**Hand-over after the visit to a spare-parts wholesaler**

They walk picked goods from the shelves to the packing bench all day and want a driverless cart for it. It follows magnetic tape on the floor, reads RFID floor tags at the stops and carries goods in an open load bay. We would sell it from our catalogue to small warehouses with no automation staff: 200 a year.

- Load: 50 kg, loose or in one 400 × 300 mm tote, behind sides at least 120 mm high. A spilled bottle must not reach the electrics.
- Size: at most 560 mm wide and 950 mm long, with the rim no higher than 520 mm. Empty mass at most 80 kg. It must turn round in a 1.1 m aisle.
- Speed 1 m/s; 6 h of driving per charge; recharged within 4 h.
- Floor: level, dry, sealed concrete with gradual dips and humps of up to 8 mm. Indoors.
- People share the aisles. Laden, it must stop within 0.5 m from full speed, and stop when it touches someone. The site will assess it to ISO 3691-4.
- It backs into its dock.
- Knocks: 2,200 N on the front and 500 N on the rear, in the middle or 200 mm to either side. People lean on the rim: 300 N.
- A dead cart must be freed and pushed away by one person, even with its rear against a wall.
- The battery comes out at one end with the bay still loaded. A fitter reaches drives and electronics on site with hand tools.
- Parts and work: at most €4,000 per cart, for a list price under €9,000.

Processes and suppliers are open.

---

## What the aisle asks of the cart

I size everything at the limits: 80 kg empty plus 50 kg of load, 130 kg. Three cases govern: turning in 1.1 m, keeping grip over an 8 mm dip, and stopping before a person is hurt.

| Choice | Option | At the brief's limits | Result |
|---|---|---|---|
| Steering | Two driven wheels mid-length, four casters | Bumper ends lie 465 mm from the turning point: 0.93 m circle | Taken |
| | Driven axle at one end, 260 mm from the middle | 1.40 m circle | Too wide |
| Drive wheels | Fixed to the frame | An 8 mm dip leaves them hanging | No drive |
| | Sprung | 9.8 mm of travel each way | Taken |
| Seeing people | Safety laser scanner | Takes a large share of €4,000 | Left out as too dear, yet needed for 1 m/s |
| | Seven simple sensors, contact edges, creep speed | Cheap, but the sensors are not safety-rated | Taken, with a shortfall |

## Grip without lifting the cart

Each gearmotor sits on a rocker pivoted 166 mm behind the axle. The spring gives 98 N at 256 mm from the pivot, so 98 × 256/166 = 151 N at the tyre; the module's weight brings this to about 190 N. At 300 N each, the pair would carry 600 N, while a 60 kg cart weighs 589 N: the casters would float.

In an 8 mm dip the spring extends 12 mm at 1.9 N/mm, and the tyre keeps about 150 N.

The pivot is only 48 mm above the floor. Forward braking therefore presses the wheel down by 48/166 of its force. Forward drive and backward braking take the same share away.

| Per wheel | Value |
|---|---|
| Needed: 130 kg at 0.5 m/s², 3% rolling drag | 52 N, 3.9 N m |
| Grip, driving forward, friction 0.6 | 97 N, 7.3 N m |
| Gearmotor: 0.48 N m × 20 × 0.9 | 8.6 N m rated |
| Speed: 3,000 rpm / 20 on a 150 mm wheel | 1.18 m/s |
| Outer reducer bearing, braking: √(229² + 133²) = 265 N, × 114/72 | 420 N, on a 25 × 47 mm ball bearing rated for several kN |

## Stopping, and what the bumper can promise

Each 0.5 N m motor brake gives 0.5 × 20/0.075 = 133 N at the tyre. The tyre then carries 190 + 39 = 229 N and can hold 137 N at friction 0.6. That is only 3% to spare, so it may skid; the 0.5 m limit needs 76 N a wheel, which friction 0.36 gives. Two wheels slow 130 kg at 2.05 m/s². With an estimated 74 ms of delay, the cart stops from 1 m/s in 0.32 m.

The contact edge trips after 5 mm and is solid after 26 mm. It cannot absorb 0.32 m, so the driver holds 0.15 m/s forward. There the edge is crushed 5 + 11 + 6 = 22 mm. Only when all seven sensors have reported a free way for 5 s do two separate lines permit 1 m/s. Backward the wheels skid at 194 N in all, and no sensor looks that way, so speed stays at 0.10 m/s: 5 + 7.4 + 3.4 = 16 mm.

Behind each edge lies a 20 × 20 × 2 mm tube on four horns. The middle span is 184 mm: 2,200 N × 184/4 over about 725 mm³ gives 140 MPa, against 235 MPa for S235. A blow 200 mm to the side lands on a corner horn, 36 mm below the middle of its 30 × 5 mm neck: 2,200 × 36/750 + 2,200/150 = 120 MPa.

## Load straight down to the casters

The bay liner rests on tubes over four posts, and each post stands over a caster. The load passes neither the rockers nor the outer shell. At 130 kg, less what the drive wheels carry, each caster sees about 225 N with the load centred, and about 590 N with all 50 kg over one caster; it is rated 75 kg.

The bay is 361 mm wide between its seals and 524 mm long between its lifting grips. Its sides stand 150 mm above the floor. The liner is a closed tub with welded corners, sealed screws and edge seals. It has no drain; a spill is wiped out.

The rim has square tube beneath it. A 300 N lean over 713 mm gives 300 × 713/4 over 725 mm³, 74 MPa.

## Making 200 a year without press tools

The cost limit rules out pressed panels and a moulded body. The bowed ends are rolled from flat blanks, one rocker arm serves both sides, and the corner lenses are milled.

| Pieces | Material | Process, and what it asks |
|---|---|---|
| Skins, rim, hatch | DC01, 1.2 mm | Laser, rolled or folded where not flat, powder; all but the hatch are welded; front and rear share one bow radius of 900 mm |
| Bay liner | DC01, 1.5 mm | Laser, folded, corners welded |
| Deck | S235, 3 mm | Laser, folded; dowel holes reamed after welding |
| Posts, bars, ribs | S235 tube, 20 × 20 × 2 | Sawn, welded |
| Bumper beams | The same tube | Rolled, drilled in a jig |
| Rocker arms, bosses | S235 | Laser; turned; bearing seats bored after welding |
| Pivot pins, guide rods | C45 | Turned, flats milled |
| Wheel hubs; treads | 6061-T6; TPU | Turned, then flutes, holes and keyway cut; moulded into the flutes |
| Bumper rails | 6063-T6 | Extruded, rolled |
| Sensor bracket, electrical plate, board cover | 5052-H32 | Laser, folded where needed |
| Spring seats | Acetal | Turned |

Bought: gearmotors with brake and encoder, casters, a 24 V 30 Ah battery, drawer slides, motor driver, safety relay, sensors, controls and contact edges.

## Freeing a dead cart

One knob pulls both brake levers through Bowden cables. It stands in a cup below a window in the rear rim, so a wall behind the cart does not block it. Its contacts open the stop circuit.

## Cables that let the body lift off

Power runs mainly in a trough along one side and signals along the other. Each drive's leads hang in a loop to a tie under the deck, which leaves the rocker free. Bumpers, isolator, fuse and charge socket stay on the base. One 14-core loom joins the body's controls to the base.

## Order of assembly and service

1. Weld and coat base and shell; bolt on the casters.
2. Build each drive on the bench with its spring captive on the rod, bolt it under the deck, then slide the wheel on.
3. Fit floor sensors, bumpers and the bench-wired electrical plate.
4. Lower the equipped shell, plug in its loom and drive four screws up through the deck.
5. Slide in the battery; fit hatch and liner.

For service, the liner comes out after four screws, then the loom and the four shell screws. Those are reached from below, so the cart must be raised. The battery needs the hatch's four screws, the tray's two, the charge lead's plug behind the pack and the levers of the two slides.

A raised cart must not come down on a fitter's arms, so each site is to get two trestles, welded from 20 × 20 × 2 mm tube; they are not in the model yet. With battery and liner out, 14 kg together, two people lift the cart by its bumper beams and set it down on the trestles; only then does anyone reach under it. Each trestle has two heads, 30 mm long and 18 mm deep, which follow the beam's bow and bear under it 150 to 180 mm from the middle, clear of the casters' swing and the contact edge. A 10 mm lip on each head stands behind the beam, so the cart cannot slide off. The trestles' feet stand 270 mm to either side of the middle, and on each side a tube along the floor joins them, so neither trestle can topple lengthwise.

The heads are 250 mm high and raise the cart by 250 − 51 = 199 mm; a drive needs 160 mm to come out. Should two heads carry all 80 kg, each takes 392 N between horns 108 mm apart: 392 × 108/4 over 725 mm³, 15 MPa. A 300 N lean on the side of the rim, 85 mm outside the heads, tips with 26 N m; the 46 kg left in the cart hold it with 46 × 9.81 × 0.165 = 74 N m. A sideways push at the rim, 455 − 51 = 404 mm above the heads, tips it at 74/0.404 = 183 N, so nobody may lean against the cart while the fitter reaches under it. That rule is not enough where people lean with 300 N. Before release the heads need clamps round the beam, and the feet must stand more than 300 × 0.654/(46 × 9.81) = 0.435 m from the middle, lengthwise as well as sideways; the stance with the shell off has still to be worked out.

## Check against the brief

| Target | Verdict |
|---|---|
| 50 kg; 400 × 300 mm tote; 120 mm sides | Met: 150 mm sides |
| Spill kept from the electrics | To be tested |
| 560 × 950 × 520 mm | Met: 503 × 853 × 455 mm, over pulls and bumpers |
| 80 kg | 60 kg estimated; to be weighed |
| Turn in 1.1 m | Met: 0.93 m |
| 1 m/s | Met in the open. **Missed** in a 1.1 m aisle: the shelves stand 0.3 m away, inside the corner sensors' 0.6 m reach, and hold it at 0.15 m/s |
| 6 h | About 8 h: 720 Wh / (38 N × 1 m/s / 0.65 + 31 W for logic and brakes); to be tested |
| Charge in 4 h | 30 Ah / 10 A = 3 h with a 10 A charger, which is not part of the cart; to be tested |
| 8 mm dips and humps | 9.8 mm of travel each way; grip in the dip to be tested |
| Stop in 0.5 m | 0.32 m; delay and grip to be tested |
| Stop on touch | At creep the edges are crushed 22 mm in front and 16 mm behind, of 26 mm; the delay is to be tested, and the last 16 mm at each end of a bumper do not switch. **Missed** at 1 m/s, where it runs on for 0.32 m, and at the sides, which have no contact edge |
| ISO 3691-4 | **Missed** at any speed: the sides and the bumpers' dead ends have no contact edge, and the sensors that permit 1 m/s are not safety-rated |
| Follows tape, reads tags | Both sensors hang under the front; to be tested |
| Backs into its dock | At 0.10 m/s, with the tape sensor at the trailing end; to be tested |
| Knocks and leaning | 140 MPa in the beam, 120 MPa in a corner horn, 74 MPa in the rim tube; to be tested |
| Dead cart against a wall | Knob reachable; push force to be tested |
| Battery and service access | Battery: met, out at the rear under the loaded bay. Drives and electronics: **not yet met**, as the trestles must first be drawn and made to stand a 300 N push; the fitter also needs a helper to lift the cart onto them before the shell comes off |
| €4,000 | Not costed, so the list price under €9,000 is not shown either; parts and work must be priced before release. Served by no press tools and shared parts, strained by the scanner that 1 m/s needs |

One more weak spot: laden and from rest, the cart will not climb a sharp 5 mm edge. More spring force would help, but it would take load off the casters of an empty cart.

## Not yet safe among people at any speed

The model that follows does not have these changes yet. Both hold up its release.

- A safety-rated laser scanner in front must permit 1 m/s in place of the seven sensors, its field long enough to stop in and narrow enough to miss the shelves. If that breaks €4,000, the buyer must choose between a dearer cart and creep speed.
- Contact edges must cover both sides and the bumpers' dead ends. The width limit leaves (560 − 500)/2 = 30 mm a side; the turning speed has to be worked out from their crush.

design.py (build123d, millimetres) builds the pieces and their assembly, and ends with product, the parts list, where each made piece names the folder of its shop programs. Its other words: bodies: what moves as one, the first standing still; joins: how the copies of a body hold; joints: a tree, each at 0 in the pose drawn; stops: copies that meet at the end of a range; couples: gears, screws, belts and cables; rolls: how it runs on the floor; springs: their two ends; cables: drawn only; order: each copy with the way it comes from, and how far; show: about six seconds of the product at work; along: threaded on before the wire is fixed; carries: the load of its use; yearly: how many are made in a year; spec: the ratings, loads, sizes and flows of such a product; drives: what moves each axis; tools: tool points with their payload; unit: two parts of one bought reducer or screw. Part 1 of 4:

FILE: design.py
"""Tape-guided warehouse cart: a welded base on two sprung drive wheels and four casters, under a screwed-on shell with a load bay."""

import math

from build123d import *


SIDES = (1, -1)  # +x, -x; the cart drives toward -y

# Shell
WIDTH, LENGTH, RIM_Z, HEM_Z = 500, 760, 455, 38
SKIN, PANEL = 1.2, 1.5  # outer sheet, inner sheet
EDGE_BREAK = 0.3  # brushed onto the free edges of sheet that is too large to tumble
BOW_R, BOW_ANGLE, CORNER_R = 900, 14, 40  # the rear is bowed like the front
SEAM_Y = 290  # butt welds, ground flush
CORNER_X = WIDTH / 2 - CORNER_R
LAND = (CORNER_X - (BOW_R - CORNER_R) * math.sin(math.radians(BOW_ANGLE))) / math.cos(math.radians(BOW_ANGLE))  # a flat between bow and corner
BOW_Y = BOW_R - LENGTH / 2
CORNER_Y = BOW_Y - (BOW_R - CORNER_R) * math.cos(math.radians(BOW_ANGLE)) + LAND * math.sin(math.radians(BOW_ANGLE))
WALL_TOP = RIM_Z - SKIN
BAY_W, BAY_L, RIM_LIP = 370, 570, 8
BAY_FLOOR_Z, BAY_GAP, RIM_LAP = 303, 2, 12  # the lips go on behind the liner's seal by RIM_LAP
SEAL_TOP, SEAL_GRIP, SEAL_SQUEEZE = 6, 7, 0.4
LINER_SIDE_Z, LINER_END_Z = RIM_Z - RIM_LIP - SEAL_TOP, RIM_Z - 0.5 - SEAL_TOP
GRIP_W, GRIP_FLANGE, GRIP_GAP, GRIP_LIP, GRIP_Z = 100, 18, 18, 14, 415  # GRIP_Z is its top
SEAL_WASHER = (14, 2)  # under the liner's screws
RIM_BAR_X, RIM_BAR_Y = 198, 295  # a frame of tube under the rim
RIM_BAR_L = round(2 * (math.sqrt((BOW_R - SKIN) ** 2 - RIM_BAR_X ** 2) - BOW_Y) - 0.15, 1)
RIM_MITRE = round(math.degrees(math.asin(RIM_BAR_X / BOW_R)), 1)
VENT_L, VENT_H, VENT_Z = 150, 6, 435
PULL_L, PULL_H, PULL_RIM, PULL_Z = 105, 70, 5, 348

# Controls and lights
NOTCH_W, NOTCH_DEPTH, NOTCH_Z, NOTCH_R, STOP_Y = 68, 72, 423, 4, -342
STOP_STROKE = 4
BUTTON_HOLE = 22.3  # IEC 60947-5-1
BLUE_X, BLUE_Z, RED_Z, BEZEL_D = 183, 404, 323, 25
DISPLAY_W, DISPLAY_H, DISPLAY_RIM, DISPLAY_Z = 64, 34, 2.5, 373
LIGHT_ANGLE, LIGHT_Z, LIGHT_L, LIGHT_W = 58, 307, 100, 10
LENS_W, LENS_L, LENS_T, LENS_NOSE, LENS_PITCH = 18, 134, 5.8, 4.7, 120  # flange behind the skin
LENS_PLAY, GASKET, STUD_D, STUD_L = 0.6, (14.5, 112, 3), 5, 8  # the foam is squeezed 27% at the slot's ends, 37 to 49% along its sides
LED_POCKET = (8, 96, 4)

# Sensor row
RECESS_W, RECESS_Z, FASCIA_Y, GATE_W = 406, (80, 144), -353.5, 92
RECESS_T = 3  # the ledges above and below it
SENSOR_Z, SONAR_X, INFRARED_X, SONAR_ANGLE = 118, 95, 179, 35
GATE_SCREW_X, GATE_SCREW_Z = 57, (SENSOR_Z, 94)
SONAR_THREAD, INFRARED_THREAD, SENSOR_L = 18, 12, 45  # a 41 mm barrel and the sleeve of its fixed lead

# Bumpers
BUMPER_Z, BUMPER_H, BUMPER_DEPTH, BUMPER_W = 61, 30, 45, 498
RAIL_H, RAIL_DEPTH, RAIL_BACK, RAIL_WALL, RAIL_LIP, RAIL_ANGLE = 25, 10, 2.5, 2, 3, 30
RAIL_SCREW_X, RAIL_CABLE_X, CABLE_HOLE = (-195, -65, 65, 195), 130, 9
BUMPER_GAP, BEAM_ANGLE, BEAM_NOTCH_W, BEAM_NOTCH_Z = 1.5, 28, 444, 72.5  # the bumpers stay on the base, and the shell lifts off behind them
BUMPER_R, END_CAP = BOW_R + BUMPER_GAP, 12
HORN_X, HORN_T, HORN_TIE = 92, 5, (270, 78)

# Rear
TAIL_X, TAIL_TOP, TAIL_DEPTH, TAIL_NOTCH_W, TAIL_NOTCH_Z = (101, 206), 288, 4, 400, 282  # two panels on the base, behind a notch in the rear skin
TAIL_R = BOW_R - TAIL_DEPTH
HATCH_W, HATCH_Z = 244, (77, 281)
HATCH_SCREW_X, HATCH_SCREW_Z, EDGE_FLAT = 112, (110, 245), 4
SERVICE_X, SERVICE_Z = 165, (245, 195, 145)

# The knob that opens both brakes stands on the base, in a cup under the rear rim, where it is reached with the cart against a wall
RELEASE_X, RELEASE_Y, RELEASE_STROKE, KNOB_D = -125, 333, 11, 26
RELEASE_BARREL, RELEASE_STEM, RELEASE_TAIL, RELEASE_CABLE_X, RELEASE_GLAND_Y = 12, 24, 36, 2.8, 7
CUP, CUP_GAP, CUP_LAP, CUP_WINDOW = (90, 50, 45), 2, 20, (82, 42)
CUP_Z = WALL_TOP - CUP_GAP - CUP[2]

# Base
PLATE, DECK_Z, DECK_W, DECK_Y = 3, 112, 492, (-303, 335)  # DECK_Z is the underside
DECK_TOP = DECK_Z + PLATE
DECK_SKIRT, DECK_SCREW_Z = 38, 96
TUBE, TUBE_WALL, TUBE_R, RIB_Y, RIB_L = 20, 2, 3, 215, 476
CASTER_X, CASTER_Y, CASTER_H, CASTER_D, CASTER_TRAIL, CASTER_PLATE, CASTER_HOLES = 170, 260, 100, 75, 25, 60, 48
PAD, PAD_T = 70, DECK_Z - CASTER_H
CORNER_HORN_X, CORNER_HORN_H = CASTER_X + PAD / 2, 30  # beside the pad, 5 mm above the caster's swing
GUSSET, GUSSET_T, GUSSET_HOLE = 55, 6, 17
TROUGH_W, TROUGH_H, TROUGH_Z, TIE_Y, TIE_HOLE = 30, 20, 230, (-120, 40, 200), 5
LEDGE_T, LEDGE_L, LEDGE_W, LEDGE_H, LEDGE_SCREW_X, LEDGE_Y, LEDGE_HOLE = 2, 70, 33, 25, 228, 250, 8
TROUGH_X = CASTER_X + (TUBE + TROUGH_W) / 2
GROMMET_X, GROMMET_Y, GROMMET_HOLE = 46, -105, 30
DECK_TIE_X, DECK_TIE_Y, MOTOR_LEAD_D = 40, 56, 7  # a tie under the deck holds each drive's three leads off the floor
ARCH_T, ARCH_X, ARCH_SPAN, ARCH_Z, ARCH_NOTCH = 2, (161, 240), 160, 166, (92, 15)
DECK_TENON, TENON_PLAY = 14, 0.3
BEAM_TOP = BUMPER_Z + TUBE / 2

# Drive modules
WHEEL_D, WHEEL_W, TRACK, HUB_D, HUB_L, HUB_RECESS = 150, 40, 400, 136, 28, 120
HUB_GROOVE, HUB_HOLES, HUB_HOLE_D, HUB_HOLE_CIRCLE = (6, 2.5), 6, 20, 76
FLUTES, FLUTE_D, FLUTE_DEPTH = 12, 14, 2  # they carry the torque into the tread
SHAFT_D, KEY_W, KEY_L, KEYWAY_TO = 20, 6, 22, 12.8  # DIN 6885 A 6 x 6
CAP_D, CAP_T = 28, 4
AXLE_Z = WHEEL_D / 2
WHEEL_X = TRACK / 2 - WHEEL_W / 2
ARM_X, ARM_T, ARM_EYE_R, ARM_HUB_R, ARM_SHANK_H, ARM_TAIL_H = 166, 6, 24, 45, 40, 26
# The pivot lies low and behind the axle, so braking presses the wheel down, by 48 / 166 of its force
PIVOT_Y, PIVOT_Z, SWING = 166, 48, 3.4  # 10 mm each way at the wheel
PILOT_D, BOLT_CIRCLE, REDUCER, REDUCER_L, RATIO = 50, 70, 80, 90, 20
MOTOR_X, MOTOR_Y, MOTOR_D, MOTOR_L, BRAKE_L, ENCODER_L = 116, 65, 58, 76, 28, 20  # 60 mm flange
LEVER_Z, LEVER_L, BRAKE_LEAD, ENCODER_TURN = 6, 62, (-33, 10, 19), 40
BOSS_X, BOSS_L, BOSS_D, BOSS_STEP, BOSS_BORE = 162, 54, 40, 36, 23
PIN_D, BEARING_D, BEARING_W = 12, 28, 8  # bearing 6001
BOSS_SEAT = BEARING_D - 0.02  # N7
OUTER_SEAT_L = BEARING_W + 0.3  # the outer bearing stops on the sleeve, clear of its shoulder, so the nut clamps no balls
PIN_PLAY, PIN_HEAD, PIN_FLATS, PIN_THREAD = 0.02, (16, 13), (13, 4), 18
SPACER_D, SPACER_BORE, SPACER_L, SPACER_FLANGE, SPACER_SPIGOT = 16, 12.02, 3, 20, 4.5
SLEEVE_D, SLEEVE_BORE = BOSS_BORE - 0.6, 12.2
FORK_T, FORK_L, FORK_SCREW_X, FORK_PITCH, DOWEL_D = 5, 72, (181, 205), 54, 5  # the driver passes the boss on both sides
FORK_EYE, FORK_NOSE, LEAD_IN = PIN_HEAD[0] + 0.02, 14, 0.5
FORK_X, FORK_W = BOSS_X + BOSS_L / 2, BOSS_L + 2 * (SPACER_L + FORK_T)
DOWEL_X, PIN_GRIP = sum(FORK_SCREW_X) / 2, BOSS_L + SPACER_L + FORK_T

# Suspension
SPRING_X, SPRING_Y, SPRING_D, SPRING_WIRE, SPRING_COILS = 140, -90, 30, 2.5, 10
SPRING_L, SPRING_FREE = 75, 126  # 98 N here, 190 N at the wheel with the module's weight
TAB_W, TAB_HOLE, TENON = 44, 22, 20
SEAT_D, SEAT_T, SEAT_SPIGOT, LOWER_SPIGOT, UPPER_SPIGOT, LOWER_BORE = 34, 4, 24.5, 8, 28, 18.5
BUFFER_D, BUFFER_L, DROOP_D, DROOP_T, DROOP_Z, RUBBER_BORE = 22, 23.4, 26, 4, 56, 9.7
ROD_D, ROD_M, ROD_Z, ROD_L, ROD_FLATS, ROD_WASHER = 10, 8, 32, 152, (6, 6), (24, 8.4, 2)
NUT = {5: (8, 4.7, 6.2), 8: (13, 6.8, 9.2), 10: (16, 8.4, 11.4)}  # flats, height, height with a nylon collar
SPRING_Z = AXLE_Z + ARM_T / 2 + SEAT_T
SEAT_TOP = SPRING_Z + SPRING_L + SEAT_T
ROD_SHOULDERS = (DROOP_Z - DROOP_T - ROD_Z, SEAT_TOP - ROD_Z)
TOWER_W, TOWER_SPAN, TOWER_Z = 36, 56, SEAT_TOP + ROD_WASHER[2] + NUT[ROD_M][1]

# Battery
BATTERY, BATTERY_Y, BATTERY_SOCKET_Z, BATTERY_SOCKET_L = (165, 240, 130), 205, 100, 18
TRAY_W, TRAY_H, TRAY_SIDE_H, TRAY_Z, TRAY_SCREW_X = 175, 36, 54, DECK_TOP + 6, 62
STRAP_W, STRAP_PAD, STRAP_SCREW_Z = 40, 2, 43
HANDLE_H, HANDLE_Y = 20, (80, 158)  # from the pack's middle; 35 mm of room for the fingers
SLIDE, SLIDE_WALL, SLIDE_Y, SLIDE_Z = (12.7, 300, 26), 1.2, 215, 137.5  # a standard half-inch drawer slide
SLIDE_SCREW_Y, CHEEK_SCREW_Y = (110, 300), (100, 330)
CHEEK_X, CHEEK_T, CHEEK_H, CHEEK_TOP, CHEEK_TENON_Y, CHEEK_CABLE_Y = TRAY_W / 2 + SLIDE[0], 2, 38, 272, (110, 300), 352
BATTERY_Z = TRAY_Z + PANEL
STRAP_H = 2 * PANEL + BATTERY[2] + 0.8 * STRAP_PAD  # slots in the strap's legs set the pad's squeeze
DRAWER, DRAWER_PITCH, DRAWER_Y, DRAWER_MOUTH = (76, 28, 23), 92, 67, 18  # the pack's socket enters it by 14, and bottoms at 18
BRIDGE_W, BRIDGE_SPAN, BRIDGE_Z = 28, 120, BATTERY_Z + BATTERY_SOCKET_Z - DRAWER[2] / 2

# Electrics
MOUNT, MOUNT_T, MOUNT_Y, MOUNT_HOLES, MOUNT_Z = (300, 164), 2, -208, (240, 146), DECK_Z + 16
DIN_X, DIN_Y, DIN_L, DIN_PITCH = 46, -196, 170, 146  # EN 60715, 35 x 7.5; every terminal screw lies clear of crossbar and gussets
DIN_Z = MOUNT_Z + MOUNT_T + 7.5
MODULES = {"Safety relay": (-18, 22.5, 99, 100), "Converter": (12, 35, 90, 55), "Logic fuse": (39.5, 17.5, 78, 58), "Precharge resistor": (55.5, 12, 56, 47),
           "Contactor": (85, 45, 76, 72), "Return terminal": (114.5, 12, 56, 47)}  # x, width, length, height
END_STOP_X = (-33, 124)
PCB = 1.6
CONTROLLER, CONTROLLER_X, CONTROLLER_HOLES = (100, 120), -92, (90, 110)
CONTROLLER_SOCKETS = {"supply": (38, -38), "safety": (34, 38), "guide": (25, 52), "driver": (7, 52), "battery": (-10, 52), "tag": (-25, 52), "sounder": (-41, 36), "panel": (-16, -52)}
RADIO_AT = (-44, -7)
COVER, COVER_LIP, COVER_SPACER = (112, 132), 10, 60
CARRIER, CARRIER_Z, PANEL_BOARD = (240, 84), 235, (180, 70)
PANEL_SEATS = [(s * x, e * 30) for x in (34, 85) for s in SIDES for e in SIDES]
SENSOR_SOCKETS = [(22 * k, -22) for k in range(-3, 4)]
PANEL_SOCKETS = {"blue right": (-66, 26), "light right": (-46, 26), "display": (-22, 26), "red": (0, 26), "stop": (19, 26), "loom": (34, -2), "light left": (46, 26), "blue left": (66, 26)}
LIGHT_BOARD, LIGHT_SOCKET_Y, LEDS = (-66, 84), 76, 6
DRIVER, DRIVER_Y, DRIVER_HOLES, DRIVER_PLUG_X, DRIVER_PLUG_Y = (128, 110, 40), -8, (116, 80), (13, 28, 43), 44
BRACKET_W, BRACKET_Z, BRACKET_END, BRACKET_SCREW_X = 150, 52, -204, 40
GUIDE, GUIDE_Y, GUIDE_PITCH, GUIDE_LEAD_X = (165, 35, 25), -286, 120, -60  # 27 mm above the tape
READER, READER_Y, READER_PITCH, READER_LEAD_X = (80, 56, 24), -234, 60, -26

# Fasteners
CLEAR = {3: 3.4, 4: 4.5, 5: 5.5, 6: 6.6, 8: 9, 10: 10.5}
LOOSE = {4: 5.5, 5: 6.6, 6: 7}  # where bent, rolled or welded pieces meet
CLINCH = {4: (5.4, 7.9, 2), 5: (6.4, 8.7, 2), 6: (8.7, 11, 4)}  # hole, body, height
STANDOFF = {3: 4.2, 5: 7.1}
WASHER_D, WASHER_T = 25, 4  # DIN 7349, M10

UP, DOWN, AHEAD, BACK, RIGHT, LEFT = (0, 0, 1), (0, 0, -1), (0, -1, 0), (0, 1, 0), (1, 0, 0), (-1, 0, 0)
ON_BASE = (Align.CENTER, Align.CENTER, Align.MIN)
UNDER_TOP = (Align.CENTER, Align.CENTER, Align.MAX)
ABOUT = Rot(0, 0, 180)  # from the front to the rear, or from one side to the other


def facing(origin, normal, across=None):
    """A place whose z points along normal."""
    return Location(Plane(origin, x_dir=across, z_dir=normal))


def on_bow(x, z, depth=0):
    """A place on the bowed front, z outward and y up."""
    a = math.asin(x / BOW_R)
    out = Vector(math.sin(a), -math.cos(a), 0)
    return facing(Vector(0, BOW_Y, z) + out * (BOW_R - depth), out, (math.cos(a), math.sin(a), 0))


def on_corner(side, angle, z, depth=0):
    """A place on a front corner, angle degrees round from straight ahead, z outward and y up."""
    a = math.radians(side * angle)
    out = Vector(math.sin(a), -math.cos(a), 0)
    return facing(Vector(side * CORNER_X, CORNER_Y, z) + out * (CORNER_R - depth), out, (math.cos(a), math.sin(a), 0))


def seated(radius, width, t=SKIN):
    """How deep under the outer face a flat part of that width bears inside a rolled skin."""
    return radius - math.sqrt((radius - t) ** 2 - width ** 2 / 4)


def half_section(*points):
    """An outline of (radius, z), to revolve about Z."""
    with BuildSketch(Plane.XZ) as sketch:
        Polygon(*points, align=None)
    return sketch.sketch


def folded(plane, t, r, *points):
    """The section of sheet t thick that lies left of a line with sharp corners, bent to an inside radius r."""
    line = [Vector(*p) for p in points]
    left = [Vector(0, 0, 1).cross(b - a).normalized() for a, b in zip(line, line[1:])]
    other = [line[0] + left[0] * t, *(p + (a + b) * t / (1 + a.dot(b)) for p, a, b in zip(line[1:], left, left[1:])), line[-1] + left[-1] * t]
    with BuildSketch(plane) as sketch:
        Polygon(*[(p.X, p.Y) for p in line + other[::-1]], align=None)
        for p, q, a, b in zip(line[1:], other[1:], left, left[1:]):
            for corner, radius in zip((p, q) if a.cross(b).Z > 0 else (q, p), (r + t, r)):
                fillet(sketch.vertices().sort_by_distance(corner)[0], radius)
    return sketch.sketch


def wall(edge, out, t, r, height):
    """The section of a wall folded from a flat on z = 0 to t. edge lies under its outer face; it rises to z = height, or hangs to it."""
    plane = Plane(edge, x_dir=out, z_dir=Vector(out).cross(Vector(UP)))
    start = -(r + t + 1)
    return folded(plane, t, r, (start, 0), (0, 0), (0, height)) if height > 0 else folded(plane, t, r, (start, 0), (-t, 0), (-t, height))


def cut_edges(part, t):
    """Where the two sides of a sheet t thick meet its narrow cut faces."""
    cuts, sides = set(), set()
    for face in part.faces():
        edges = face.edges()
        (cuts if face.area < 0.6 * t * sum(edge.length for edge in edges) else sides).update(edges)
    return part.edges().filter_by(lambda edge: edge in cuts and edge in sides)


def in_reach(edge):
    """True of an edge of the front or rear skin that lies neither in a seam nor behind the bumper."""
    _, y, z = edge.center()
    return y < -SEAM_Y - 0.1 and (z < HEM_Z + 0.1 or BEAM_NOTCH_Z + 0.1 < z < WALL_TOP - 0.1)


def nose_line(inset):
    """The plan of one end of the shell from seam to seam, inset from its outer face."""
    a = math.radians(BOW_ANGLE)
    out, along = Vector(math.sin(a), -math.cos(a)), Vector(math.cos(a), math.sin(a))
    bow_end = Vector(0, BOW_Y) + out * (BOW_R - inset)
    right = [bow_end, bow_end + along * LAND, Vector(WIDTH / 2 - inset, CORNER_Y), Vector(WIDTH / 2 - inset, -SEAM_Y)]
    points = [Vector(-p.X, p.Y) for p in right[::-1]] + right
    with BuildLine() as line:
        for start, end, radius in zip(points, points[1:], (0, CORNER_R, 0, BOW_R, 0, CORNER_R, 0)):
            if radius:
                RadiusArc(start, end, inset - radius)
            else:
                Line(start, end)
    return line.edges()


def nose_section():
    """The section of the front or rear skin, at its hem."""
    with BuildSketch(Plane.XY.offset(HEM_Z)) as sketch:
        with BuildLine():
            add(nose_line(0) + nose_line(SKIN))
            for s in SIDES:
                Line((s * WIDTH / 2, -SEAM_Y), (s * (WIDTH / 2 - SKIN), -SEAM_Y))
        make_face()
    return sketch.sketch


def bow_x(y):
    """Half the width inside the bowed skin at y."""
    return math.sqrt((BOW_R - SKIN) ** 2 - (BOW_Y - y) ** 2)


def bow_reach(radius, x):
    """How far an arc about the bow's centre lies from the drive axle at x."""
    return math.sqrt(radius ** 2 - x ** 2) - BOW_Y


def bowed_section(left, right, radius, t, z):
    """The section at z of a sheet from x = left to right, rolled between two flat edges to an inside radius about the bow's centre."""
    first, last = (math.degrees(math.asin(x / BOW_R)) for x in (left + EDGE_FLAT, right - EDGE_FLAT))
    with BuildSketch(Plane.XY.offset(z)) as sketch:
        with BuildLine():
            inner, outer = (CenterArc((0, BOW_Y), r, first - 90, last - first) for r in (radius, radius + t))
            for end, run in ((0, -EDGE_FLAT), (1, EDGE_FLAT)):
                Polyline(inner @ end, inner @ end + (inner % end) * run, outer @ end + (outer % end) * run, outer @ end)
        make_face()
    return sketch.sketch


BUTTON_SEATS = [(BLUE_X, BLUE_Z), (-BLUE_X, BLUE_Z), (0, RED_Z)]
SERVICE_SEATS = [(-SERVICE_X, z) for z in SERVICE_Z] + [(SERVICE_X, z) for z in SERVICE_Z[:2]]
HATCH_SEATS = [(s * HATCH_SCREW_X, z) for s in SIDES for z in HATCH_SCREW_Z]
CASTERS = [(s * CASTER_X, e * CASTER_Y) for e in (-1, 1) for s in SIDES]
LEDGE_SEATS = [(s * LEDGE_SCREW_X, s * e * LEDGE_Y) for s in SIDES for e in SIDES]
FORK_SEATS = [(s * x, PIVOT_Y + e * FORK_PITCH / 2) for s in SIDES for x in FORK_SCREW_X for e in (-1, 1)]
DOWEL_SEATS = [(s * DOWEL_X, PIVOT_Y + e * FORK_PITCH / 2) for s in SIDES for e in (-1, 1)]
DOWEL_HOLES, DOWEL_SLOTS = DOWEL_SEATS[::2], DOWEL_SEATS[1::2]  # one dowel places a fork, the other clocks it
LINER_SEATS = [(math.copysign(CASTER_X - TUBE / 2 - GUSSET_HOLE, x), math.copysign(CASTER_Y - TUBE / 2 - GUSSET_HOLE, y)) for x, y in CASTERS]


def grid(pitch, x=0, y=0):
    """The four corners of a hole pattern about x, y."""
    return [(x + s * pitch[0] / 2, y + e * pitch[1] / 2) for e in (-1, 1) for s in SIDES]


CASTER_SEATS = [seat for x, y in CASTERS for seat in grid((CASTER_HOLES, CASTER_HOLES), x, y)]
MOUNT_SEATS = grid(MOUNT_HOLES, 0, MOUNT_Y)
DRIVER_SEATS = grid(DRIVER_HOLES, 0, DRIVER_Y)
DECK_TIE_SEATS = [(s * DECK_TIE_X, DECK_TIE_Y) for s in SIDES]


# ---------------------------------------------------------------- shell

def make_front_skin(brushed=True):
    """Bowed front with both corners."""
    with BuildPart() as part:
        extrude(nose_section(), WALL_TOP - HEM_Z, dir=UP)
        with BuildSketch(Plane.XZ.offset(SEAM_Y)):
            with Locations((0, sum(RECESS_Z) / 2)):
                RectangleRounded(RECESS_W, RECESS_Z[1] - RECESS_Z[0], 2)
            with Locations((0, RIM_Z)):
                RectangleRounded(NOTCH_W, 2 * (RIM_Z - NOTCH_Z), NOTCH_R)
            RectangleRounded(BEAM_NOTCH_W, 2 * BEAM_NOTCH_Z, 3)  # behind the bumper
        extrude(amount=LENGTH, mode=Mode.SUBTRACT)
        if brushed:  # display, lenses, buttons and sensors cover the other edges
            chamfer(cut_edges(part, SKIN).filter_by(in_reach), EDGE_BREAK)
        with BuildSketch(Plane.XZ.offset(SEAM_Y)):
            with Locations((0, DISPLAY_Z)):
                Rectangle(DISPLAY_W - 2 * DISPLAY_RIM, DISPLAY_H - 2 * DISPLAY_RIM)
        extrude(amount=LENGTH, mode=Mode.SUBTRACT)
        with BuildSketch(*[Plane(on_corner(s, LIGHT_ANGLE, LIGHT_Z)) for s in SIDES]):
            SlotOverall(LIGHT_L, LIGHT_W, rotation=90)
        extrude(amount=5, both=True, mode=Mode.SUBTRACT)
        for places, d in (([on_bow(*p) for p in BUTTON_SEATS], BUTTON_HOLE), ([on_corner(s, SONAR_ANGLE, SENSOR_Z) for s in SIDES], SONAR_THREAD + 1)):
            with Locations(*places):
                Cylinder(d / 2, 10, mode=Mode.SUBTRACT)
    return part.part


def make_rear_skin(brushed=True):
    """The front's outline, notched from the hem for the base's bumper beam and tail panels"""
    with BuildPart() as part:
        extrude(nose_section(), WALL_TOP - HEM_Z, dir=UP)
        with BuildSketch(Plane.XZ.offset(SEAM_Y)):
            RectangleRounded(BEAM_NOTCH_W, 2 * BEAM_NOTCH_Z, 3)
            RectangleRounded(TAIL_NOTCH_W, 2 * TAIL_NOTCH_Z, 10)
        extrude(amount=LENGTH, mode=Mode.SUBTRACT)
        if brushed:
            chamfer(cut_edges(part, SKIN).filter_by(in_reach), EDGE_BREAK)
    return part.part


def make_side_skin(brushed=True):
    """Flat side with a vent slot and the window of its pull; y is the height above the floor."""
    with BuildPart() as part:
        with BuildSketch():
            with Locations((0, (WALL_TOP + HEM_Z) / 2)):
                Rectangle(2 * SEAM_Y, WALL_TOP - HEM_Z)
            with Locations((0, VENT_Z)):
                SlotOverall(VENT_L, VENT_H, mode=Mode.SUBTRACT)
            with Locations((0, PULL_Z)):
                RectangleRounded(PULL_L - 2 * PULL_RIM, PULL_H - 2 * PULL_RIM, 3, mode=Mode.SUBTRACT)
        extrude(amount=SKIN)
        if brushed:  # hem and vent; the other edges are welded, or covered by the pull
            edges = cut_edges(part, SKIN)
            chamfer(edges.group_by(Axis.Y)[0] + edges.filter_by_position(Axis.Y, VENT_Z - VENT_H, VENT_Z + VENT_H), EDGE_BREAK)
    return part.part


def make_top_rim(brushed=True):
    """The top, open over the bay, with a lip turned down along each side of it, a notch for the stop button and a window over the brake release."""
    bend = 2 * SKIN
    with BuildPart() as part:
        with BuildSketch():
            with BuildLine():
                add(nose_line(0))
                mirror(about=Plane.XZ)
                for s in SIDES:
                    Line((s * WIDTH / 2, -SEAM_Y), (s * WIDTH / 2, SEAM_Y))
            make_face()
            Rectangle(BAY_W + 2 * bend + 2, BAY_L, mode=Mode.SUBTRACT)
            with Locations((0, -LENGTH / 2)):
                Rectangle(NOTCH_W, 2 * NOTCH_DEPTH, mode=Mode.SUBTRACT)
            with Locations((RELEASE_X, RELEASE_Y)):
                RectangleRounded(*CUP_WINDOW, 10, mode=Mode.SUBTRACT)
        extrude(amount=SKIN)
        for s in SIDES:
            extrude(wall((s * BAY_W / 2, 0, 0), (-s, 0, 0), SKIN, SKIN, SKIN - RIM_LIP - RIM_LAP), BAY_L / 2 - PANEL, both=True)
        if brushed:  # its underside is welded to walls and bars, and the corner seam is dressed to the same break
            top = part.faces().sort_by(Axis.Z)[-1]
            chamfer(cut_edges(part, SKIN).filter_by(lambda edge: edge in top.edges()), EDGE_BREAK)
    return part.part


def make_rim_bar():
    """Runs under the rim from the front skin to the rear one, mitred to both bows; x points outward"""
    with BuildPart() as part:
        add(make_tube(RIM_BAR_L + TUBE))
        for end in SIDES:
            split(bisect_by=Plane((0, 0, end * RIM_BAR_L / 2), z_dir=(math.tan(math.radians(RIM_MITRE)), 0, end)), keep=Keep.BOTTOM)
    return part.part


def make_rim_crossbar():
    return make_tube(2 * RIM_BAR_X - TUBE)


def make_stop_pocket():
    """Floor and sides of the notch for the stop button; its front edge follows the bow."""
    half, high = NOTCH_W / 2 + SKIN, RIM_Z - NOTCH_Z
    with BuildPart() as part:
        extrude(folded(Plane.XZ.offset(LENGTH / 2 - NOTCH_DEPTH), SKIN, NOTCH_R, (-half, high), (-half, 0), (half, 0), (half, high)), NOTCH_DEPTH, dir=AHEAD)
        with Locations((0, BOW_Y)):
            Cylinder(BOW_R - SKIN, 4 * high, mode=Mode.INTERSECT)
        with Locations((0, STOP_Y)):
            Hole(BUTTON_HOLE / 2)
    return part.part


def make_pocket_back():
    """Back wall of the notch; y runs up to the rim."""
    with BuildPart() as part:
        Box(NOTCH_W + 10, RIM_Z - NOTCH_Z + 4, SKIN, align=(Align.CENTER, Align.MAX, Align.MIN))
    return part.part


def make_fascia():
    """One half of the flat back of the sensor recess; x from the middle of the cart, y the height."""
    with BuildPart() as part:
        with BuildSketch():
            with Locations((GATE_W / 2, RECESS_Z[0])):
                Rectangle(bow_x(FASCIA_Y) - GATE_W / 2, RECESS_Z[1] - RECESS_Z[0], align=Align.MIN)
            for places, d in (([(SONAR_X, SENSOR_Z)], SONAR_THREAD + 0.4), ([(INFRARED_X, SENSOR_Z)], INFRARED_THREAD + 0.4), ([(GATE_SCREW_X, z) for z in GATE_SCREW_Z], LOOSE[5])):
                with Locations(*places):
                    Circle(d / 2, mode=Mode.SUBTRACT)
        extrude(amount=PANEL)
    return part.part


def make_fascia_ledge():
    """Floor or ceiling of the recess, between the bowed skin and the fascia."""
    half, behind = bow_x(FASCIA_Y), 8
    with BuildPart() as part:
        with BuildSketch():
            with BuildLine():
                Polyline((half, 0), (half, behind), (-half, behind), (-half, 0))
                RadiusArc((-half, 0), (half, 0), -(BOW_R - SKIN))
            make_face()
        extrude(amount=RECESS_T, dir=UP)
    return part.part


def make_sensor_plate():
    """Closes the gate between the fascia's halves and carries the middle sensor; y is the height."""
    with BuildPart() as part:
        with BuildSketch():
            with Locations((0, sum(RECESS_Z) / 2 + 1.25)):
                RectangleRounded(2 * GATE_SCREW_X + 20, RECESS_Z[1] - RECESS_Z[0] - 3.5, 2)
            with Locations((0, SENSOR_Z)):
                Circle(SONAR_THREAD / 2 + 0.2, mode=Mode.SUBTRACT)
            with Locations(*[(s * GATE_SCREW_X, z) for s in SIDES for z in GATE_SCREW_Z]):
                Circle(CLINCH[5][0] / 2, mode=Mode.SUBTRACT)
        extrude(amount=PANEL)
    return part.part


def make_board_carrier():
    """A chord across the inside of the front, for the panel board"""
    with BuildPart() as part:
        with BuildSketch():
            Rectangle(*CARRIER)
            with Locations(*PANEL_SEATS):
                Circle(STANDOFF[3] / 2, mode=Mode.SUBTRACT)
        extrude(amount=PANEL)
    return part.part


def make_shell_ledge():
    """An angle inside the side skin, by which the shell stands on the deck"""
    with BuildPart() as part:
        extrude(folded(Plane.XZ, LEDGE_T, LEDGE_T, (-LEDGE_W, 0), (0, 0), (0, LEDGE_H)), LEDGE_L / 2, both=True)
        with Locations((LEDGE_SCREW_X - WIDTH / 2 + SKIN, 0)):
            Hole(CLINCH[6][0] / 2)
    return part.part


def make_hatch(brushed=True):
    """Rolled cover of the battery door, with vent slots"""
    with BuildPart() as part:
        extrude(bowed_section(-HATCH_W / 2, HATCH_W / 2, TAIL_R, SKIN, HATCH_Z[0]), HATCH_Z[1] - HATCH_Z[0], dir=UP)
        with BuildSketch(Plane.XZ):
            with Locations((0, HATCH_SCREW_Z[1] - 20)):
                with GridLocations(0, 12, 1, 4):
                    SlotOverall(120, 5)
        extrude(amount=LENGTH, mode=Mode.SUBTRACT)
        if brushed:
            chamfer(cut_edges(part, SKIN), EDGE_BREAK)
        with Locations(*[on_bow(*p, TAIL_DEPTH) for p in HATCH_SEATS]):
            Cylinder(LOOSE[4] / 2, 10, mode=Mode.SUBTRACT)
    return part.part


def make_tub(x, y, side_h, end_h):
    """Folded from one blank, x and y to each side. Its corners and their reliefs are welded shut, and drawn as folded"""
    bend = 2 * PANEL
    with BuildPart() as part:
        Box(2 * (x - bend), 2 * (y - bend), PANEL, align=ON_BASE)
        for s in SIDES:
            extrude(wall((s * x, 0, 0), (s, 0, 0), PANEL, PANEL, side_h), y - bend, both=True)
            extrude(wall((0, s * y, 0), (0, s, 0), PANEL, PANEL, end_h), x - bend, both=True)
            with Locations((s * (x - PANEL / 2), 0, bend + 1)):
                Box(PANEL, 2 * (y - PANEL) - 0.4, side_h - bend - 1, align=ON_BASE)
            with Locations((0, s * (y - PANEL / 2), bend + 1)):
                Box(2 * x, PANEL, end_h - bend - 1, align=ON_BASE)
    return part.part


def make_bay_liner():
    """The load bay: a tub that stands inside the rim's lips. Its walls are closed and its screws sealed, so that swarf and spills stay in it."""
    with BuildPart() as part:
        add(make_tub(BAY_W / 2 - BAY_GAP, BAY_L / 2 - BAY_GAP, LINER_SIDE_Z - BAY_FLOOR_Z, LINER_END_Z - BAY_FLOOR_Z))
        with Locations(*LINER_SEATS):
            Hole(LOOSE[5] / 2)
    return part.part


def make_liner_grip():
    """Spot-welded inside an end wall: the liner is lifted out by its lip, and a tote slides past its slope. x runs inward from the wall"""
    slope = -GRIP_FLANGE - GRIP_GAP
    with BuildPart() as part:
        extrude(folded(Plane.XZ, PANEL, PANEL, (0, 0), (0, -GRIP_FLANGE), (GRIP_GAP, slope), (GRIP_GAP, slope - GRIP_LIP)), GRIP_W / 2, both=True)
    return part.part


def make_bay_seal(length):
    """Clip-on edge seal: it covers the liner's edge with a ramp and presses on the rim. x runs outward from the wall, z up from its edge"""
    lip, inner, bite = BAY_GAP + SEAL_SQUEEZE, -PANEL - 1, 0.1
    with BuildPart() as part:
        with BuildSketch(Plane.XZ):
            Polygon((-bite, -SEAL_GRIP), (lip / 2, -SEAL_GRIP), (lip, 3 - SEAL_GRIP), (lip, SEAL_TOP), (inner, 1), (inner, -SEAL_GRIP),
                    (bite - PANEL, -SEAL_GRIP), (bite - PANEL, 0), (-bite, 0), align=None)
        extrude(amount=length / 2, both=True)
    return part.part


def make_lens():
    """Opal corner light: the nose fills the slot, the flange lies behind the skin and is hollowed for the lamps."""
    with BuildPart() as part:
        with BuildSketch():
            RectangleRounded(LENS_W, LENS_L, 3)
        extrude(amount=-LENS_T)
        with BuildSketch():
            SlotOverall(LIGHT_L - LENS_PLAY, LIGHT_W - LENS_PLAY, rotation=90)
        extrude(amount=LENS_NOSE)
        with BuildSketch(Plane.XY.offset(-LENS_T)):
            SlotOverall(LED_POCKET[1], LED_POCKET[0], rotation=90)
        extrude(amount=LED_POCKET[2], mode=Mode.SUBTRACT)
        with GridLocations(0, LENS_PITCH, 1, 2):
            Hole(CLEAR[STUD_D] / 2)
    return part.part


def make_lens_gasket():
    """Self-adhesive foam round the lens's nose: it seals the slot and presses the lens onto its board"""
    with BuildPart() as part:
        with BuildSketch():
            RectangleRounded(*GASKET[:2], 3)
            SlotOverall(LIGHT_L - LENS_PLAY, LIGHT_W - LENS_PLAY, rotation=90, mode=Mode.SUBTRACT)
        extrude(amount=GASKET[2])
    return part.part


def rail_outline():
    """The bumper rail's section: outward from its beam, and up"""
    top, inner = RAIL_H / 2, RAIL_H / 2 - RAIL_WALL
    half = [(0, top), (RAIL_DEPTH, top), (RAIL_DEPTH, inner - RAIL_LIP), (RAIL_DEPTH - RAIL_WALL, inner - RAIL_LIP), (RAIL_DEPTH - RAIL_WALL, inner), (RAIL_BACK, inner)]
    return [(u, -v) for u, v in half] + half[::-1]


def bow_section(angle):
    """The upright plane at the start of an arc of the bow that spans angle; x runs outward from the bumper's beam."""
    out = Vector(-math.sin(math.radians(angle / 2)), -math.cos(math.radians(angle / 2)), 0)
    return Plane(Vector(0, BOW_Y, 0) + out * BUMPER_R, x_dir=out, z_dir=out.cross(Vector(UP)))


def make_bumper_rail():
    """Aluminium C rail, rolled to the bow"""
    with BuildPart() as part:
        with BuildSketch(bow_section(RAIL_ANGLE)):
            Polygon(*rail_outline(), align=None)
        revolve(axis=Axis((0, BOW_Y, 0), UP), revolution_arc=RAIL_ANGLE)
        for places, d in ((RAIL_SCREW_X, LOOSE[5]), ([RAIL_CABLE_X], CABLE_HOLE)):
            with Locations(*[on_bow(x, 0, -BUMPER_GAP) for x in places]):
                Cylinder(d / 2, 2 * RAIL_BACK + 1, mode=Mode.SUBTRACT)
    return part.part


def make_bumper_edge():
    """Hollow rubber contact edge with closed ends; its barbed foot snaps behind the rail's lips."""
    span, bow, neck = RAIL_ANGLE + 4, Axis((0, BOW_Y, 0), UP), RAIL_H / 2 - RAIL_WALL - RAIL_LIP
    with BuildPart() as part:
        with BuildSketch(bow_section(span)) as body:
            Rectangle(BUMPER_DEPTH, BUMPER_H, align=(Align.MIN, Align.CENTER))
            nose = body.vertices().group_by(Axis.X)[-1].sort_by(Axis.Y)
            fillet(nose[1], 16)
            fillet(nose[0], 8)
        revolve(axis=bow, revolution_arc=span)
        Box(BUMPER_W, 2 * LENGTH, 2 * BUMPER_H, mode=Mode.INTERSECT)
        with BuildSketch(bow_section(span), mode=Mode.PRIVATE) as skin:  # the seams of the end caps
            Rectangle(BUMPER_DEPTH + 2, BUMPER_H + 2, align=(Align.MIN, Align.CENTER))
            offset(body.sketch_local, -0.5, mode=Mode.SUBTRACT)
        seams = revolve(skin.sketch, axis=bow, revolution_arc=span, mode=Mode.PRIVATE)
        for s in SIDES:
            add(seams & Box(1, 2 * LENGTH, 2 * BUMPER_H, mode=Mode.PRIVATE).moved(Pos(s * (BUMPER_W / 2 - END_CAP), 0)), mode=Mode.SUBTRACT)
        with BuildSketch(bow_section(RAIL_ANGLE + 0.2)):  # room for the rail, round the foot
            Rectangle(2 * RAIL_DEPTH, RAIL_H + 0.4)
            lip, tip = RAIL_DEPTH - RAIL_WALL, RAIL_DEPTH - RAIL_WALL - 2.4
            Polygon((tip, 0.5 - neck), (lip, -neck - 0.8), (lip, -neck), (RAIL_DEPTH, -neck), (RAIL_DEPTH, neck), (lip, neck), (lip, neck + 0.8), (tip, neck - 0.5), align=None, mode=Mode.SUBTRACT)
        revolve(axis=bow, revolution_arc=RAIL_ANGLE + 0.2, mode=Mode.SUBTRACT)
        with BuildSketch(bow_section(RAIL_ANGLE - 1)):  # switching chamber
            with Locations((RAIL_DEPTH + 17, -0.5)):
                RectangleRounded(26, 21, 9)
        revolve(axis=bow, revolution_arc=RAIL_ANGLE - 1, mode=Mode.SUBTRACT)
    return part.part


# ---------------------------------------------------------------- bought parts on the shell; z points out of the panel

def make_panel_nut(thread, flats):
    """Thin nut behind the panel"""
    with BuildPart() as part:
        with BuildSketch():
            RegularPolygon(flats / 2, 6, major_radius=False, rotation=30)
            Circle(thread / 2, mode=Mode.SUBTRACT)
        extrude(amount=-4)
    return part.part


def make_sensor(thread, head, high):
    """Barrel sensor with a sunken face."""
    with BuildPart() as part:
        revolve(half_section((0, -SENSOR_L), (3.5, -SENSOR_L), (4, 4 - SENSOR_L), (thread / 2 - 1, 4 - SENSOR_L), (thread / 2, 5 - SENSOR_L), (thread / 2, 0), (head / 2, 0), (head / 2, high - 1),
                             (head / 2 - 1, high), (head / 2 - 4, high), (head / 2 - 4.6, high - 0.6), (0, high - 0.6)), Axis.Z)
    return part.part


def make_button_body():
    """22 mm lit push button with its plug."""
    with BuildPart() as part:
        revolve(half_section((0, -26), (10, -26), (11, -25), (11, 0), (BEZEL_D / 2, 0), (BEZEL_D / 2, 0.8), (BEZEL_D / 2 - 1.4, 2), (10.5, 2), (10.5, -4), (0, -4)), Axis.Z)
        with Locations((0, 0, -26)):
            Box(14, 10, 8, align=UNDER_TOP)
    return part.part


def make_button_cap():
    with BuildPart() as part:
        revolve(half_section((0, -4), (10.5, -4), (10.5, 2), (10, 2.5), (6, 2.5), (5.5, 2), (0, 2)), Axis.Z)
    return part.part


def make_stop_body():
    """22 mm emergency stop with two opening contacts."""
    with BuildPart() as part:
        revolve(half_section((0, -36), (10, -36), (11, -35), (11, 0), (15, 0), (15, 5), (13.5, 7), (8, 7), (8, -STOP_STROKE - 6), (0, -STOP_STROKE - 6)), Axis.Z)
        with Locations((0, 0, -36)):
            Box(15, 12, 8, align=UNDER_TOP)
    return part.part


def make_stop_head():
    with BuildPart() as part:
        revolve(half_section((0, -6), (7.95, -6), (7.95, 11), (18, 11), (20, 13), (20, 22), (18, 24), (10, 25), (0, 25)), Axis.Z)
    return part.part


def snap_tab(x, side):
    """A wedge on a case's wall at x that springs out behind the skin."""
    with BuildSketch(Plane.XZ) as sketch:
        Polygon((side * (x - 0.5), -SKIN), (side * (x + 0.8), -SKIN), (side * x, -SKIN - 5), (side * (x - 0.5), -SKIN - 5), align=None)
    return sketch.sketch


def make_display():
    """Snap-in status display."""
    w, h = DISPLAY_W - 2 * DISPLAY_RIM - 0.4, DISPLAY_H - 2 * DISPLAY_RIM - 0.4
    with BuildPart() as part:
        with BuildSketch():
            RectangleRounded(DISPLAY_W, DISPLAY_H, 1)
        extrude(amount=1.5)
        with Locations((0, 0, 1.5)):
            Box(48, 20, 0.8, mode=Mode.SUBTRACT)
        Box(w, h, 14, align=UNDER_TOP)
        for s in SIDES:
            extrude(snap_tab(h / 2, s).rotate(Axis.Z, 90), 8, both=True)
        with Locations((20, -6, -14)):
            Box(12, 6, 5, align=UNDER_TOP)
    return part.part


def make_pull():
    """Snap-in pocket pull, by which the shell is lifted."""
    w, h = PULL_L - 2 * PULL_RIM - 0.4, PULL_H - 2 * PULL_RIM - 0.4
    with BuildPart() as part:
        with BuildSketch():
            RectangleRounded(PULL_L, PULL_H, 5)
        extrude(amount=1.5)
        with BuildSketch():
            RectangleRounded(w, h, 3)
        extrude(amount=-20)
        with BuildSketch(Plane.XY.offset(-18)):
            RectangleRounded(w - 4, h - 4, 2)
        extrude(amount=20, mode=Mode.SUBTRACT)
        with Locations((0, h / 2 - 8, 0)):
            Box(w - 2, 14, 3)
        for s in SIDES:
            extrude(snap_tab(w / 2, s), 12, both=True)
    return part.part


def make_service_part(head, high, deep):
    """Fuse holder, charge socket, sounder or puck antenna for a 22 mm hole"""
    with BuildPart() as part:
        revolve(half_section((0, -deep), (5, -deep), (5, 6 - deep), (10, 6 - deep), (11, 7 - deep), (11, 0), (head / 2, 0), (head / 2, high * 0.6), (head / 2 - 3, high), (0, high)), Axis.Z)
    return part.part


def make_isolator():
    """Battery isolator with a bar knob"""
    with BuildPart() as part:
        revolve(half_section((0, -36), (10, -36), (11, -35), (11, 0), (21, 0), (21, 5), (16, 8), (0, 8)), Axis.Z)
        with BuildSketch(Plane.XY.offset(8)):
            SlotOverall(30, 8, rotation=90)
        extrude(amount=14)
        with Locations((0, 5.5, -36), (0, -5.5, -36)):
            Cylinder(4, 6, align=UNDER_TOP)
    return part.part


def make_release_body():
    """Guide of the brake release, with a ferrule for each Bowden cable and a gland for the lead of its switch"""
    with BuildPart() as part:
        revolve(half_section((0, 6 - RELEASE_TAIL), (10, 6 - RELEASE_TAIL), (11, 7 - RELEASE_TAIL), (11, 0), (13.5, 0), (13.5, 3), (9, 3), (9, RELEASE_BARREL),
                             (4, RELEASE_BARREL), (4, -RELEASE_STEM), (0, -RELEASE_STEM)), Axis.Z)
        with BuildSketch(Plane.XY.offset(-RELEASE_TAIL)):
            SlotOverall(2 * RELEASE_CABLE_X + 8, 8)
            with Locations((0, RELEASE_GLAND_Y)):
                Circle(2.6)
        extrude(amount=6)
        with GridLocations(2 * RELEASE_CABLE_X, 0, 2, 1):
            Hole(1, RELEASE_TAIL)
    return part.part


def make_release_knob():
    """Pulled, and locked by a quarter turn; pulled, it is level with the rim"""
    neck, r = RELEASE_BARREL + 14, KNOB_D / 2
    with BuildPart() as part:
        revolve(half_section((0, -RELEASE_STEM), (3.95, -RELEASE_STEM), (3.95, RELEASE_BARREL + 0.1), (5, RELEASE_BARREL + 0.1), (5, neck),
                             (r - 1, neck), (r, neck + 1), (r, neck + 6), (r - 2, neck + 8), (0, neck + 8)), Axis.Z)
    return part.part


def make_weld_stud():
    """ISO 13918 IT: a tapped M3 stud, its face fused to the corner"""
    with BuildPart() as part:
        revolve(half_section((0, 0), (3.25, 0), (3.25, -0.8), (STUD_D / 2, -0.8), (STUD_D / 2, -STUD_L), (1.5, -STUD_L), (1.5, 6 - STUD_L), (0, 6 - STUD_L)), Axis.Z)
        with Locations(facing((0, 0, SKIN - CORNER_R), BACK, RIGHT)):
            Cylinder(CORNER_R - SKIN, 10, mode=Mode.INTERSECT)
    return part.part


def make_grommet(hole, sheet, bore):
    """Rubber grommet for a wall from z = 0 to sheet"""
    r, lip = hole / 2, hole / 2 + 2
    with BuildPart() as part:
        revolve(half_section((bore / 2, -2), (r, -2), (r + 0.8, -0.4), (r + 0.8, 0), (r, 0), (r, sheet), (lip, sheet), (lip, sheet + 1.2), (lip - 0.8, sheet + 2), (bore / 2, sheet + 2)), Axis.Z)
    return part.part

# ---------------------------------------------------------------- base

def make_deck(brushed=True):
    """The datum of the cart: a pan with skirts, opened for reducers and springs, and cut away at each side so that the wheel slides off its shaft"""
    bend, x, wheel = 2 * PLATE, DECK_W / 2, WHEEL_D / 2 + 3
    middle, half = sum(DECK_Y) / 2, (DECK_Y[1] - DECK_Y[0]) / 2
    with BuildPart() as part:
        with BuildSketch():
            with Locations((0, middle)):
                Rectangle(2 * (x - bend), 2 * (half - bend))
            with BuildSketch(mode=Mode.PRIVATE) as well:
                inner, arm, outer, reducer = ARM_X - REDUCER_L - 5, ARM_X - 3, x + 20, REDUCER / 2 + 10
                Polygon((inner, -reducer), (arm, -reducer), (arm, -wheel), (outer, -wheel), (outer, wheel), (inner, wheel), align=None)
                fillet(well.vertices(), 6)
            add([well.sketch, well.sketch.mirror(Plane.YZ)], mode=Mode.SUBTRACT)
            for seats, d in (([(s * SPRING_X, SPRING_Y) for s in SIDES], SEAT_D + 8), ([(s * GROMMET_X, GROMMET_Y) for s in SIDES], GROMMET_HOLE), (CASTERS + CASTER_SEATS, 8), (LEDGE_SEATS, LEDGE_HOLE),
                             (FORK_SEATS, CLINCH[6][0]), (DOWEL_HOLES, DOWEL_D + 0.03), (MOUNT_SEATS, STANDOFF[5]), (DRIVER_SEATS, CLINCH[4][0]), (DECK_TIE_SEATS, TIE_HOLE)):
                with Locations(*seats):
                    Circle(d / 2, mode=Mode.SUBTRACT)
            with Locations(*DOWEL_SLOTS):
                SlotOverall(DOWEL_D + 2.3, DOWEL_D + 0.3, rotation=90, mode=Mode.SUBTRACT)
            for slot_x, ys, t in (((BRIDGE_SPAN + PLATE) / 2, [DRAWER_Y], PLATE), (CHEEK_X + CHEEK_T / 2, CHEEK_TENON_Y, CHEEK_T)):  # they place the plug's bridge and the slides' cheeks
                with Locations(*[(s * slot_x, y) for s in SIDES for y in ys]):
                    Rectangle(t + TENON_PLAY, DECK_TENON + TENON_PLAY, mode=Mode.SUBTRACT)
        extrude(amount=PLATE)
        for s in SIDES:
            for start, end in ((DECK_Y[0] + bend + 4, -wheel), (wheel, DECK_Y[1] - bend - 4)):
                extrude(wall((s * x, start, 0), (s, 0, 0), PLATE, PLATE, PLATE - DECK_SKIRT), end - start, dir=BACK)
        for y, out, screw_x, end in ((DECK_Y[0], AHEAD, BRACKET_SCREW_X, CORNER_HORN_X - TENON_PLAY), (DECK_Y[1], BACK, TRAY_SCREW_X, x - bend - 4)):  # the front skirt ends at the corner horns
            extrude(wall((0, y, 0), out, PLATE, PLATE, PLATE - DECK_SKIRT), end, both=True)
            with Locations(*[facing((s * screw_x, y, DECK_SCREW_Z - DECK_Z), out) for s in SIDES]):
                Hole(CLINCH[5][0] / 2, 2 * PLATE)
        if brushed:  # round the skirts; the holes stay square for their clinch nuts
            chamfer(cut_edges(part, PLATE).filter_by(GeomType.LINE).filter_by_position(Axis.Z, -DECK_SKIRT, -PLATE), EDGE_BREAK)
    return part.part


def make_wheel_arch():
    """Keeps the tyre's spray off the electrics and bridges the cut in the deck; open toward +x, and notched over the reducer"""
    bend, y, high, long = 2 * ARCH_T, ARCH_SPAN / 2 + ARCH_T, ARCH_Z - DECK_TOP, ARCH_X[1] - ARCH_X[0]
    with BuildPart() as part:
        with Locations((bend, 0)):
            Box(long - bend, 2 * (y - bend), ARCH_T, align=(Align.MIN, Align.CENTER, Align.MIN))
        for e in SIDES:
            extrude(wall((bend + 2, e * y, 0), (0, e, 0), ARCH_T, ARCH_T, ARCH_T - high), long - bend - 2, dir=RIGHT)
        extrude(wall((0, 0, 0), LEFT, ARCH_T, ARCH_T, ARCH_T - high), y - bend - 2, both=True)
        with BuildSketch(Plane.YZ):
            with Locations((0, ARCH_T - high)):
                RectangleRounded(ARCH_NOTCH[0], 2 * ARCH_NOTCH[1], 5)
        extrude(amount=ARCH_T, mode=Mode.SUBTRACT)
    return part.part


def make_bumper_beam():
    """Square tube, rolled to the bow; the bumper's rail is bolted through it"""
    with BuildPart() as part:
        with BuildSketch(bow_section(BEAM_ANGLE)):
            with Locations((-TUBE / 2, 0)):
                RectangleRounded(TUBE, TUBE, TUBE_R)
                RectangleRounded(TUBE - 2 * TUBE_WALL, TUBE - 2 * TUBE_WALL, TUBE_R - TUBE_WALL, mode=Mode.SUBTRACT)
        revolve(axis=Axis((0, BOW_Y, 0), UP), revolution_arc=BEAM_ANGLE)
        for places, d in ((RAIL_SCREW_X, CLEAR[5]), ([RAIL_CABLE_X], CABLE_HOLE)):
            with Locations(*[on_bow(x, 0) for x in places]):
                Cylinder(d / 2, 3 * TUBE, mode=Mode.SUBTRACT)
    return part.part


def make_bumper_horn():
    """Leads a blow from the beam into rib, deck and skirt; x is the distance from the drive axle, y the height"""
    root, knee, skirt = RIB_Y + TUBE / 2, -DECK_Y[0] - 3 * PLATE, DECK_TOP - DECK_SKIRT
    tip, half = bow_reach(BUMPER_R - TUBE, HORN_X + HORN_T), TUBE / 2 - TUBE_R
    with BuildPart() as part:
        with BuildSketch() as outline:
            Polygon((root, DECK_Z - TUBE), (knee - 20, BUMPER_Z - 15), (tip, BUMPER_Z - half), (tip, BUMPER_Z + half), (tip - 6, BUMPER_Z + half),
                    (DECK_Y[1] + 5, skirt), (knee, skirt), (knee, DECK_Z), (root, DECK_Z), align=None)
            fillet(outline.vertices().sort_by_distance((knee, skirt))[0], 4)
            with Locations(HORN_TIE):
                Circle(TIE_HOLE / 2, mode=Mode.SUBTRACT)
        extrude(amount=HORN_T)
    return part.part


def make_corner_horn():
    """Backs the end of a beam, and leads a blow there over the caster into its pad, the rib and the deck; x is the distance from the drive axle, y the height"""
    root, knee, belly = RIB_Y + TUBE / 2, -DECK_Y[0] - 3 * PLATE, DECK_Z - CORNER_HORN_H
    tip, half = bow_reach(BUMPER_R - TUBE, CORNER_HORN_X + HORN_T), TUBE / 2 - TUBE_R
    with BuildPart() as part:
        with BuildSketch() as outline:
            Polygon((root, DECK_Z - TUBE), (root + 10, belly), (CASTER_Y + 20, belly), (tip, BUMPER_Z - half), (tip, BUMPER_Z + half), (knee, DECK_Z), (root, DECK_Z), align=None)
            fillet(outline.vertices().sort_by_distance((CASTER_Y + 20, belly))[0], 20)
        extrude(amount=HORN_T)
    return part.part


def make_tail_panel(side):
    """Stands on the rear beam at one side of the battery door, and takes two of the hatch's screws"""
    with BuildPart() as part:
        extrude(bowed_section(*sorted(side * x for x in TAIL_X), TAIL_R - PANEL, PANEL, BEAM_TOP), TAIL_TOP - BEAM_TOP, dir=UP)
        for seats, d in ((SERVICE_SEATS, BUTTON_HOLE), (HATCH_SEATS, CLINCH[4][0])):
            with Locations(*[on_bow(x, z, TAIL_DEPTH) for x, z in seats if x * side > 0]):
                Cylinder(d / 2, 10, mode=Mode.SUBTRACT)
    return part.part


def make_power_panel():
    """For isolator, main fuse and charge socket."""
    return make_tail_panel(-1)


def make_signal_panel():
    """For antenna and sounder."""
    return make_tail_panel(1)
